**Kick-off: three-jaw gear puller, workshop size**

Garages and farm and plant repair shops ask us for a hand tool that draws gears, pulleys and bearings off their shafts without hammering. We want a three-jaw gear puller, turned by a spanner and used by one person. Plan for 20,000 a year.

What it must do:

- Grip parts 70 to 100 mm in outside diameter, with rims up to 40 mm wide. Assume 15 mm of free room behind the part.
- Draw the part right off in one setting when the shaft end stands up to 65 mm above the part's back face. Occasional jobs go to 85 mm, and the user may reset the tool partway.
- Pull 20 kN without taking a permanent set.
- Need no more than 150 N of hand force at that pull, on a 250 mm spanner.
- Hold its load when the spanner is let go.
- Stay as the hand has set it while it is offered up to the work.
- Weigh no more than 1.2 kg.

What it must fit:

- Shafts have 60 degree centre holes to DIN 332 form A, sizes A2.5 to A4.
- Users own ordinary spanners from 8 to 17 mm. The 17 mm one is the 250 mm spanner above. Nothing on the tool may need a special key.

It will live in vans and unheated workshops, among oil, grit and damp, and should not rust in storage.

We are a general hand-tool maker. Our own works and regular suppliers cover machining, casting, press work, welding, hot and cold forming, plastics moulding, heat treatment, surface coating and standard fasteners.

---

**What the pull does to the tool**

The brief asks for 20 kN. Each of three arms then carries 20,000 / 3 = 6,667 N along the shaft. The arms lean, so the force on a hook is larger, about 7.2 kN with the hooks' toes 125 mm apart. Small work rests on the hook's toe, which is the worst place for the load.

**Getting round a 100 mm rim**

A central screw pushes on the shaft while a yoke pulls on three jaws. The jaws must pass outside the rim, yet the yoke should stay small.

One way is to pivot the jaws on long yoke arms. For a 100 mm rim those pivots sit about 58 mm from the axis. The moment where an arm meets a boss of 11 mm radius is 6,667 N × 47 mm = 313 N m. The other way is to put the pivots at 23 mm and bridge the gap with pairs of straps in tension. The moment at the lug's root falls to 6,667 N × 11.75 mm = 78 N m. I choose straps, with holes 46.5 mm apart.

An arm with two free pivots would pull straight under load, so the inner side of the jaw's upper leg rests on the lug's round end, 33 mm from the axis. The sloping straps draw the jaw's pivot inward, the upper leg is propped, and the hook is levered against the work. Grip rises with pull.

**Two reaches from one jaw**

On its working hole the jaw puts its hook 93 to 98 mm under the yoke. The screw reaches 104 mm under it, of which a centre hole takes up to 6.3 mm, so as drawn it only just finishes the pull. For the 85 mm shaft I could lengthen both jaw and screw, but the longer screw would stand up on every ordinary job. A second hole 19 mm further up the jaw gives the extra depth instead, and the user changes holes for the last 20 mm.

The jaw also gets a hook at its other end, facing the other way. Turned end for end, it gives a shorter leg for parts near the shaft's end.

**The screw and the hand force**

The thread is M14 × 1.5. An M16 × 1.5 would add about 3.5 N m of thread friction at 20 kN, and hand force is already tight. The M14 core has 116 mm², so 20 kN gives 172 MPa. The lead angle is 2.1 degrees, far below a friction angle of at least 5 degrees even when oiled, so the load stays on.

The thread is 102 mm long. With the yoke's 17.5 mm fully engaged, that leaves 84.5 mm of stroke. The 60 degree point fits the centre holes, and the 17 mm hexagon fits the given spanner.

The screw is 42CrMo4 at 38 HRC, which yields at about 1,050 MPa. That is too soft for the point, which in an A2.5 hole bears on a ring 2.5 to 5.3 mm across: 20,000 N / 17.2 mm² = 1,160 MPa. The point is therefore induction hardened to about 55 HRC, where it yields at about 1,600 MPa. At 20,000 a year the screw is cold headed from soft wire, with a rolled thread and a turned point.

**A boss that wants to turn inside out**

Each lug's load and the thread's reaction are 16.5 mm apart, which makes 110 N m. The boss wall between the lugs carries 110 / (2 sin 60°) = 64 N m. On a wall about 4 mm thick and 17.5 mm tall that is roughly 330 MPa, near the yield of untreated C45. The yoke is therefore a C45 drop forging, hardened and tempered to about 32 HRC. It parts at half the lugs' height, with 5 degrees of draft and a 4 mm flat land on each lug for the straps.

**Jaws: thin shank, wide hooks**

The line of pull passes about 23 mm from the middle of the shank. The moment is 7,200 N × 23 mm = 166 N m, and on a shank 8 mm thick and 16 mm deep it gives roughly 560 MPa with the direct pull. That rules out untreated C45, so the jaws are hardened to 42 HRC, which yields at about 1,100 MPa.

Plate jaws would be simple to blank. But a hook only 8 mm wide would carry 14 / 8 = 1.75 times the throat stress of a 14 mm one, and a deeper hook would use up the room behind the part. Forging lets the shank flare to 14 mm at the long hook and 11 mm at the short one, which still passes between straps 12 mm apart.

The jaw is forged lying flat, with 10 degrees of draft. Left as forged, each hook face would be a ridge, so 2 mm of stock is milled off to leave it flat, with R2 in the throat.

**Straps, bolts and nuts**

With the toes 125 mm apart the straps slope at 41 degrees, and I estimate 8.8 kN in each pair. Across the holes, two straps of 17.5 × 2.5 mm have 45.5 mm², which gives 193 MPa. They are blanked from C45 strip and hardened, because bearing on the bolt is the harsher load.

A bolt sees 8,800 N × (14.5/4 − 10.4/8) mm = 20.5 N m. A plain 8 mm shank then bends at about 410 MPa, against 640 MPa for class 8.8. A stock screw threaded to its head would reach about 770 MPa at its core and bend. I therefore have a bolt headed with 16 mm of plain shank.

The nuts are bought: ISO 7719 M8 all-metal lock nuts. They hold without preload, so they can be set to pinch the joints just enough for an arm to stay where it is put.

**Rust**

Jaws, straps and bolts are zinc plated. The hard jaws and straps are baked afterwards to drive out hydrogen. Yoke and screw are blackened and oiled, since the thread needs oil anyway.

**Order of assembly**

1. Oil the screw and run it into the yoke from above.
2. Put a strap on each side of a lug, lettering outward, push the bolt through and start its nut.
3. Set the jaw between the straps, long leg down and hook inward. Fit the second bolt and nut through the hole nearer the long hook.
4. Repeat for the other two arms, then tighten all six nuts until the arms swing stiffly.

**Check against the brief**

The separate point called for below is still to be drawn into the model that follows, and holds up its release.

- **20,000 a year:** met. Dies pay for every piece we make.
- **Rims 70 to 100 mm, 40 mm wide:** met. The range is 60 to 120 mm, with 48 mm of width at 100 mm and 5 mm of each hook under the rim. At 120 mm only 35 mm of width is left.
- **15 mm behind the part:** met. The hook needs about 11 mm at a 70 mm rim, where it tilts most.
- **65 mm shaft in one setting:** not yet sure, with at least 74 mm of room at the start, but nothing to spare at the end. An A4 hole takes in 6.3 mm of the point, so on a 70 mm rim the shaft's end comes just level with the hooks, and forging tolerances can leave it short. The separate point must therefore stand further out, for which the start has 9 mm in hand.
- **85 mm shaft with a reset:** met at the start, with at least 97 mm on the spare holes. The end, on the working holes, needs the same longer point.
- **20 kN without set:** to be tested. With the load on its toe, the short hook's throat is estimated at 990 MPa against about 1,100. The hardened point takes 1,160 MPa at the mouth of an A2.5 hole, against about 1,600.
- **150 N on the spanner:** missed. At a friction of 0.15 the thread takes 27.3 N m and an A4 hole 19.6 N m, which makes 188 N. An A2.5 hole needs 158 N. The point must therefore become a separate piece, just as hard, that stands still in the hole, with a ball between it and the screw: the thread alone needs 27.3 / 0.25 = 109 N, which leaves 10 N m for the ball. The ball's size and seat, and what keeps the point from dropping out, have to be worked out. Its friction, and how far it sinks into the softer screw, are still to be tested at 20 kN. The same hand then pulls harder, so the test must show that an overloaded jaw bends before it breaks.
- **Holds its load:** met.
- **Arms stay as set:** to be tested. As the zinc wears, the nuts need nipping up.
- **1.2 kg:** met, at about 1.0 kg.
- **Ordinary spanners:** met, with one of 17 mm, and two of 13 mm to change holes.
- **No rust in storage:** to be tested. The blackened pieces depend on their oil.

Two limits remain. On a flat shaft end the point blunts, so such a shaft must be centre drilled or capped. Turned over, the jaws can grip inside a bore, but I expect the hooks to slip out above about 55 mm. Such a slip can hurt the user, and the brief asks for no bores, so every strap is stamped OUTSIDE PULLS ONLY as it is blanked.

design.py (build123d, millimetres) builds the pieces and their assembly, and ends with product, the parts list, where each made piece names the folder of its shop programs. Its other words: bodies: what moves as one, the first standing still; joints: a tree, each at 0 in the pose drawn; lifted: off the floor for this move; stops: copies that meet at the end of a range; order: each copy with the way it comes from, and how far; show: about six seconds of the product at work; comes_out: pulls right out; yearly: how many are made in a year; spec: the ratings, loads, sizes and flows of such a product.

FILE: design.py
"""Three-jaw gear puller, size 100: 60 to 120 mm spread, 20 kN.

The point passes the hooks with the jaws on their working holes. On the spare holes the hooks lie 120 mm under the yoke
and take a shaft that stands 100 mm above them; the last 20 mm of such a pull are made on the working holes.
A rim may be 35 mm wide at 120 mm spread, and 48 mm at 100; the tool is for outside pulls only.
"""
from math import cos, radians, sin, tan

from build123d import *


ARMS = 3
RATED_PULL = 20000  # N at the point
RATED_TORQUE = 47  # N m that this pull takes with a friction of 0.15 in the thread and in an A4 centre hole

# Forcing screw, from the point up
THREAD_D, THREAD_PITCH = 14, 1.5  # ISO 261 M14 x 1.5
NECK_D = 13  # the diameter that the thread is rolled from
POINT_D, POINT_ANGLE = 1.2, 60  # seats in a DIN 332 centre hole
NOSE_D, NOSE_END = 10, 16.5
THREAD_START, THREAD_END = 19.5, 121.5
HEAD_START, SCREW_LENGTH, HEAD_ROOT_R = 126.5, 148, 0.6
HEAD_AF, HEX_CHAMFER = 17, 30  # takes an ISO 691 spanner of 17 mm

# Pivots: M8 bolts with the head of ISO 4014, which has none this short, and ISO 7719 all-metal lock nuts
BOLT_D, BOLT_PITCH, BOLT_TIP = 8, 1.25, 0.8
BOLT_LENGTH, BOLT_SHANK, BOLT_RUN_OUT, BOLT_ROOT_R = 26, 16, 0.7, 0.2  # both straps bear on the plain shank
BOLT_AF, BOLT_HEAD, NUT_HEIGHT, NUT_MOUTH = 13, 5.3, 6.8, 8.7
PIVOT_HOLE = 8.4  # ISO 273 fine, clear of the radius under the head; no bush
CHEEK = 12  # lugs and jaw eyes: the straps lie parallel, and the short hook passes between them

# Yoke, about the middle of its parting
BOSS_D, BOSS_TOP, BORE_MOUTH = 22.5, 9.5, 14.5
LUG_HEIGHT, LUG_PIVOT = 16, 23
LUG_REACH = 33  # the round end that props the jaw's short leg
TRIM_BAND = 4  # flat land where the flash is trimmed, which the straps bear on
YOKE_DRAFT, YOKE_ROOT_R, YOKE_EDGE_R = 5, 3, 1.5

# Strap
STRAP_PITCH, STRAP_WIDTH, STRAP_T, DIE_ROLL = 46.5, 17.5, 2.5, 0.4

# Jaw, about its working hole: x outward, y toward the short hook. Heels and bows are corners before rounding.
LONG_THROAT, SHORT_THROAT = (0, -67), (-3.5, 54.5)
THROAT_R = 2  # a sharper throat would crack in the quench or under the pull
HOOK_LENGTH, TOE_HEIGHT = 9.5, 5
LONG_HEEL, SHORT_HEEL, HEEL_R = (12, -78.5), (-15.5, 66.5), 9
BACK_BOW, BACK_BOW_R = (21.5, -33.5), 125
NECK_BOW, NECK_BOW_R = (-4, 44), 20
PROP_BOW, PROP_BOW_R = (-19.5, 32), 80
BELLY_BOW, BELLY_BOW_R = (3, -37), 100
SHANK_T, LONG_HOOK_T, SHORT_HOOK_T = 8, 14, 11
LONG_FLARE, SHORT_FLARE = (-52, -67), (40, 52)  # from shank to hook, along y
HOLE_PITCH, HOLE_SLANT, EYE_D, EYE_ROOT_R = 19, 18, 18, 1
HOLE_MOUTH, MOUTH_DEPTH = 10, 1  # forged dimples, which stay as the holes' chamfers
JAW_DRAFT, JAW_EDGE_R = 10, 1.2
HOOK_STOCK, FORGED_THROAT_R, HOOK_CUT = 2, 3, 10  # milled off the hook faces, draft included

FIRST_ARM, STRAP_SLOPE, JAW_TILT = 180, 41, 12
POINT_Z, SCREW_TURN, BOLT_TURN = 21, 18, 25

POINT_END = (NOSE_D - POINT_D) / 2 / tan(radians(POINT_ANGLE / 2))
JAW_HOLES = [(0, 0), (-HOLE_PITCH * sin(radians(HOLE_SLANT)), HOLE_PITCH * cos(radians(HOLE_SLANT)))]
LONG_TOE, SHORT_TOE = LONG_THROAT[0] - HOOK_LENGTH, SHORT_THROAT[0] + HOOK_LENGTH
GRIP = CHEEK + 2 * STRAP_T
NECK_END = HEAD_START - (HEAD_AF - NECK_D) / 2 * tan(radians(HEX_CHAMFER))


def hexagon_section(across_flats, height, base=0):
    """Half the section through the corners of a hexagon that is chamfered at both ends."""
    flat, corner = across_flats / 2, across_flats / 2 / cos(radians(30))
    drop, top = (corner - flat) * tan(radians(HEX_CHAMFER)), base + height
    return [(flat, base), (corner, base + drop), (corner, top - drop), (flat, top), (0, top)]


def hexagon(across_flats, height):
    with BuildPart() as prism:
        with BuildSketch():
            RegularPolygon(across_flats / 2, 6, major_radius=False)
        extrude(amount=height)
        with BuildSketch(Plane.XZ):
            Polygon((0, 0), *hexagon_section(across_flats, height), align=None)
        revolve(mode=Mode.INTERSECT)
    return prism.part


def top_rim(forging):
    """The edges between a half forging's top and its drafted sides."""
    top = forging.faces().filter_by(lambda face: face.normal_at().Z > 0.5)
    return [edge for edge in top.edges() if edge.center().Z > 0 and sum(edge in face.edges() for face in top) == 1]


def make_screw():
    head = hexagon_section(HEAD_AF, SCREW_LENGTH - HEAD_START, HEAD_START)
    with BuildPart() as screw:
        # The head's lower chamfer runs on down to the neck
        with BuildSketch(Plane.XZ) as profile:
            Polygon((0, 0), (POINT_D / 2, 0), (NOSE_D / 2, POINT_END), (NOSE_D / 2, NOSE_END),
                    (THREAD_D / 2, THREAD_START), (THREAD_D / 2, THREAD_END), (NECK_D / 2, THREAD_END),
                    (NECK_D / 2, NECK_END), *head[1:], align=None)
            fillet(profile.vertices().sort_by_distance((NECK_D / 2, NECK_END))[0], HEAD_ROOT_R)
        revolve()
        with BuildSketch():
            RegularPolygon(HEAD_AF / 2, 6, major_radius=False)
        extrude(amount=SCREW_LENGTH, mode=Mode.INTERSECT)
    return screw.part


def make_yoke_forging():
    half, band = LUG_HEIGHT / 2, TRIM_BAND / 2
    with BuildPart() as lug_end:
        with BuildSketch(Plane.XZ):
            with Locations((LUG_REACH - half, 0)):
                Rectangle(2 * LUG_HEIGHT, half, align=Align.MIN)
                Circle(half, mode=Mode.SUBTRACT)
        extrude(amount=CHEEK, both=True)
    with BuildPart() as yoke:
        # Upper half: boss and lugs, drafted above the land
        with BuildSketch() as plan:
            Circle(BOSS_D / 2)
            with PolarLocations(0, ARMS):
                Rectangle(LUG_REACH + half, CHEEK, align=(Align.MIN, Align.CENTER))
            fillet(plan.vertices().sort_by_distance((0, 0, 0))[:2 * ARMS], YOKE_ROOT_R)
        extrude(amount=band)
        extrude(yoke.faces().sort_by(Axis.Z)[-1], half - band, taper=YOKE_DRAFT)
        with PolarLocations(0, ARMS):
            add(lug_end.part, mode=Mode.SUBTRACT)
        fillet(top_rim(yoke), YOKE_EDGE_R)
        mirror(about=Plane.XY)
        # The boss stands proud on top
        with BuildPart() as boss:
            with BuildSketch(Plane.XY.offset(band)):
                Circle(BOSS_D / 2)
            extrude(amount=BOSS_TOP - band, taper=YOKE_DRAFT)
            fillet(boss.edges().sort_by(Axis.Z)[-1], YOKE_EDGE_R)
    return yoke.part


def make_yoke():
    with BuildPart() as yoke:
        add(make_yoke_forging())
        # Tapped M14 x 1.5 straight through, without an insert
        with Locations(Pos(Z=BOSS_TOP), Pos(Z=-LUG_HEIGHT / 2) * Rot(X=180)):
            CounterSinkHole(THREAD_D / 2, BORE_MOUTH / 2, counter_sink_angle=90)
        with PolarLocations(LUG_PIVOT, ARMS):
            Cylinder(PIVOT_HOLE / 2, 2 * CHEEK, rotation=(90, 0, 0), mode=Mode.SUBTRACT)
    return yoke.part


def jaw_outline():
    """The forging at its parting, with stock on both hook faces."""
    (long_x, long_y), (short_x, short_y) = LONG_THROAT, SHORT_THROAT
    corners = [((long_x, long_y + HOOK_STOCK), FORGED_THROAT_R), ((LONG_TOE, long_y + HOOK_STOCK), 0),
               ((LONG_TOE, long_y - TOE_HEIGHT), 0), (LONG_HEEL, HEEL_R), (BACK_BOW, BACK_BOW_R), (NECK_BOW, NECK_BOW_R),
               ((short_x, short_y - HOOK_STOCK), FORGED_THROAT_R), ((SHORT_TOE, short_y - HOOK_STOCK), 0),
               ((SHORT_TOE, short_y + TOE_HEIGHT), 0), (SHORT_HEEL, HEEL_R), (PROP_BOW, PROP_BOW_R), (BELLY_BOW, BELLY_BOW_R)]
    with BuildSketch() as outline:
        with BuildLine():
            FilletPolyline([at for at, _ in corners], radius=[radius for _, radius in corners], close=True)
        make_face()
    return outline.sketch


def make_jaw_forging():
    outline = jaw_outline()
    with BuildPart() as jaw:
        extrude(outline, LONG_HOOK_T / 2 + 1)
        draft(jaw.faces().filter_by(Axis.Z, reverse=True), Plane.XY, JAW_DRAFT)
        # The shank is thin, and flares out to each hook
        with BuildSketch(Plane.YZ):
            with BuildLine():
                level = [(1, 0), (1, 0)]
                low = Spline((LONG_FLARE[1], LONG_HOOK_T / 2), (LONG_FLARE[0], SHANK_T / 2), tangents=level)
                high = Spline((SHORT_FLARE[0], SHANK_T / 2), (SHORT_FLARE[1], SHORT_HOOK_T / 2), tangents=level)
                Line(low @ 1, high @ 0)
                Polyline(high @ 1, (SHORT_HEEL[1], SHORT_HOOK_T / 2), (SHORT_HEEL[1], 0),
                         (LONG_HEEL[1], 0), (LONG_HEEL[1], LONG_HOOK_T / 2), low @ 0)
            make_face()
        extrude(amount=BACK_BOW[0], both=True, mode=Mode.INTERSECT)
        # Rounded flanks and toes
        tips = [corner for corner in outline.vertices() if round(corner.X, 3) in (LONG_TOE, SHORT_TOE)]
        toes = [edge for edge in jaw.edges() if edge.center().Z > 1 and any(edge.distance_to(tip) < 0.01 for tip in tips)]
        fillet(top_rim(jaw) + toes, JAW_EDGE_R)
        # Raised eyes for the straps to bear on
        with BuildPart() as eyes:
            with BuildSketch():
                with Locations(JAW_HOLES):
                    Circle(EYE_D / 2)
            extrude(amount=CHEEK / 2, taper=JAW_DRAFT)
            fillet(eyes.edges().group_by(Axis.Z)[-1], JAW_EDGE_R)
        fillet(jaw.edges(Select.NEW).filter_by_position(Axis.Z, SHANK_T / 2 - JAW_EDGE_R, CHEEK), EYE_ROOT_R)
        with BuildSketch(Plane.XY.offset(CHEEK / 2)):
            with Locations(JAW_HOLES):
                Circle(HOLE_MOUTH / 2)
        extrude(amount=-MOUTH_DEPTH, taper=45, mode=Mode.SUBTRACT)
        mirror(about=Plane.XY)
    return jaw.part


def make_jaw():
    with BuildPart() as jaw:
        add(make_jaw_forging())
        # Flat hook faces: level at 100 mm spread, toe up on smaller work
        with BuildSketch():
            with Locations(Pos(LONG_THROAT), Pos(SHORT_THROAT) * Rot(Z=180)):
                RectangleRounded(2 * HOOK_LENGTH, HOOK_CUT, THROAT_R, align=(Align.MAX, Align.MIN))
        extrude(amount=LONG_HOOK_T, both=True, mode=Mode.SUBTRACT)
        with Locations(JAW_HOLES):
            Hole(PIVOT_HOLE / 2)
    return jaw.part


def make_strap():
    """The outer face is stamped OUTSIDE PULLS ONLY; the letters are not drawn."""
    with BuildPart() as strap:
        with BuildSketch():
            SlotCenterToCenter(STRAP_PITCH, STRAP_WIDTH)
        extrude(amount=STRAP_T)
        fillet(strap.edges().group_by(Axis.Z)[-1], DIE_ROLL)
        with GridLocations(STRAP_PITCH, 0, 2, 1):
            Hole(PIVOT_HOLE / 2)
    return strap.part


def make_bolt():
    with BuildPart() as bolt:
        Cylinder(BOLT_D / 2, BOLT_LENGTH, align=(Align.CENTER, Align.CENTER, Align.MAX))
        chamfer(bolt.edges().sort_by(Axis.Z)[0], BOLT_TIP)
        add(hexagon(BOLT_AF, BOLT_HEAD))
        fillet(bolt.edges().filter_by(GeomType.CIRCLE).sort_by_distance((0, 0, 0))[0], BOLT_ROOT_R)
    return bolt.part


def make_nut():
    with BuildPart() as nut:
        add(hexagon(BOLT_AF, NUT_HEIGHT))
        with Locations(Pos(Z=NUT_HEIGHT), Rot(X=180)):
            CounterSinkHole(BOLT_D / 2, NUT_MOUTH / 2, counter_sink_angle=90)
    return nut.part


# Each arm lies in a plane through the screw: x outward, y up, z toward the bolt heads
JAW_R = LUG_PIVOT + STRAP_PITCH * cos(radians(STRAP_SLOPE))
JAW_Z = -(Rot(Z=JAW_TILT) * jaw_outline()).bounding_box().min.Y
YOKE_Z = JAW_Z + STRAP_PITCH * sin(radians(STRAP_SLOPE))
arms = [Rot(Z=FIRST_ARM + 360 / ARMS * i) * Plane.XZ.location for i in range(ARMS)]
lug_pivot, jaw_pivot = Pos(LUG_PIVOT, YOKE_Z), Pos(JAW_R, JAW_Z)
link = lug_pivot * Rot(Z=-STRAP_SLOPE) * Pos(STRAP_PITCH / 2, 0)
jaws = [arm * jaw_pivot * Rot(Z=JAW_TILT) for arm in arms]
pivots = [arm * pivot for arm in arms for pivot in (lug_pivot, jaw_pivot)]
seat = Pos(Z=GRIP / 2) * Rot(Z=BOLT_TURN)

if __name__ == "__main__":
    jaw, strap, bolt, nut = make_jaw(), make_strap(), make_bolt(), make_nut()
    assembly = Compound(children=[
        Pos(Z=YOKE_Z) * Rot(Z=FIRST_ARM) * make_yoke(),  # Yoke-1
        Pos(Z=POINT_Z) * Rot(Z=SCREW_TURN) * make_screw(),  # Forcing screw-1
        *[place * jaw for place in jaws],  # Jaw
        *[arm * link * Rot(X=side) * Pos(Z=CHEEK / 2) * strap for arm in arms for side in (0, 180)],  # Strap
        *[pivot * seat * bolt for pivot in pivots],  # Bolt
        *[pivot * Rot(X=180) * seat * nut for pivot in pivots],  # Nut
    ])

# Travel in degrees. The screw runs from off its thread until the run-out stops it; threads are drawn plain
SCREW_RANGE = [round((POINT_Z + z - YOKE_Z - BOSS_TOP) / THREAD_PITCH * 360) for z in (NOSE_END, THREAD_END)]
SWING_RANGE, ROCK_RANGE = [-46.5, 52], [-53, 0.1]
ARM_STOPS = [("swing", SWING_RANGE[0], "Forcing screw-1"), ("swing", SWING_RANGE[1], "Forcing screw-1"),
             ("rock", ROCK_RANGE[0], "Forcing screw-1"), ("rock", ROCK_RANGE[1], "Yoke-1")]
SWING_OPEN, SWING_SHUT = 28, -23  # clear of the work, and closed on 60 mm
each = range(1, ARMS + 1)


def link_copies(i):
    """Arm i's straps (head side, nut side), bolts and nuts (at the lug, at the jaw)."""
    return [[f"{name}-{2 * i - 1}", f"{name}-{2 * i}"] for name in ("Strap", "Bolt", "Nut")]


def arm_joints(i):
    """The bolts pinch the straps onto lug and jaw, and that friction keeps the arm as it is set."""
    arm, strap = arms[i - 1], link_copies(i)[0][0]
    hinge = {"type": "hinge", "axis": list(arm.z_axis.direction), "lifted": True}
    return [{"name": f"swing {i}", "on": "yoke", "moves": f"link {i}", "at": list((arm * lug_pivot).position),
             "range": SWING_RANGE, "holds_by": [strap, "Yoke-1"], **hinge},
            {"name": f"rock {i}", "on": f"link {i}", "moves": f"jaw {i}", "at": list((arm * jaw_pivot).position),
             "range": ROCK_RANGE, "holds_by": [strap, f"Jaw-{i}"], **hinge}]


def arm_steps(i):
    straps, bolts, nuts = link_copies(i)
    across, outward = arms[i - 1].z_axis.direction, arms[i - 1].x_axis.direction
    steps = [(straps[0], across), (bolts[0], across), (straps[1], -across), (nuts[0], -across),
             (f"Jaw-{i}", outward), (bolts[1], across), (nuts[1], -across)]
    return [{"put": [copy], "from": list(way), "travel": 40} for copy, way in steps]


def hook_load(i):
    """A third of the pull, on the toe, where small work rests. The arm is pinned, so the force points away from its lug."""
    hook = (jaws[i - 1] * Pos(LONG_TOE + JAW_EDGE_R, LONG_THROAT[1])).position
    way = (hook - (arms[i - 1] * lug_pivot).position).normalized()
    return {"on": f"Jaw-{i}", "newtons": round(RATED_PULL / ARMS / -way.Z), "way": list(way), "at": list(hook)}


product = {
    "name": "Three-jaw gear puller",
    "yearly": 20000,
    "pieces": {
        "Yoke": {"folder": "yoke", "material": "steel C45", "finish": "blackened steel",
                 "threads": [{"male": False, "d": THREAD_D, "pitch": THREAD_PITCH, "from": [0, 0, -LUG_HEIGHT / 2], "to": [0, 0, BOSS_TOP]}]},
        "Forcing screw": {"folder": "forcing_screw", "material": "alloy steel 42CrMo4", "finish": "blackened steel",
                          "threads": [{"male": True, "d": THREAD_D, "pitch": THREAD_PITCH, "from": [0, 0, THREAD_START], "to": [0, 0, THREAD_END]}]},
        "Jaw": {"folder": "jaw", "material": "steel C45", "finish": "zinc steel"},
        "Strap": {"folder": "strap", "material": "steel C45", "finish": "zinc steel"},
        "Bolt": {"folder": "bolt", "material": "bolt steel 23MnB4", "finish": "zinc steel",
                 "threads": [{"male": True, "d": BOLT_D, "pitch": BOLT_PITCH, "from": [0, 0, -BOLT_LENGTH], "to": [0, 0, -BOLT_SHANK - BOLT_RUN_OUT]}]},
        # Its squeezed top threads keep the nut as it is set, without preload
        "Nut": {"bought": f"ISO7719 M{BOLT_D} all-metal prevailing-torque nut, class 8", "material": "steel", "finish": "zinc steel",
                "threads": [{"male": False, "d": BOLT_D, "pitch": BOLT_PITCH, "from": [0, 0, 0], "to": [0, 0, NUT_HEIGHT]}]},
    },
    "bodies": {"yoke": ["Yoke-1"], "screw": ["Forcing screw-1"],
               **{f"link {i}": sum(link_copies(i), []) for i in each}, **{f"jaw {i}": [f"Jaw-{i}"] for i in each}},
    # The jaws can also be bolted by their spare holes or end for end; one setting is listed
    "joints": [{"name": "force", "type": "screw", "on": "yoke", "moves": "screw", "at": [0, 0, YOKE_Z], "axis": [0, 0, -1],
                "pitch": THREAD_PITCH, "range": SCREW_RANGE, "comes_out": True, "lifted": True},
               *[joint for i in each for joint in arm_joints(i)]],
    "stops": [{"joint": f"{joint} {i}", "at": at, "between": [f"Jaw-{i}", other]} for i in each for joint, at, other in ARM_STOPS],
    # The nuts are only started in these steps, and are set last, until the arms swing stiffly
    "order": [{"put": ["Yoke-1"]}, {"put": ["Forcing screw-1"], "from": [0, 0, 1], "travel": 100},
              *[step for i in each for step in arm_steps(i)]],
    "show": [{"move": {"force": -1800, **{f"swing {i}": SWING_OPEN for i in each}}, "seconds": 1.5},
             {"move": {f"swing {i}": SWING_SHUT for i in each}, "seconds": 1.5},
             {"move": {"force": 6120}, "seconds": 3, "steady": True}],
    "spec": {"loads": [{"joint": "force", "newton_metres": RATED_TORQUE},
                       {"on": "Forcing screw-1", "newtons": RATED_PULL, "way": [0, 0, 1], "at": [0, 0, POINT_Z]},
                       *[hook_load(i) for i in each]]},
}
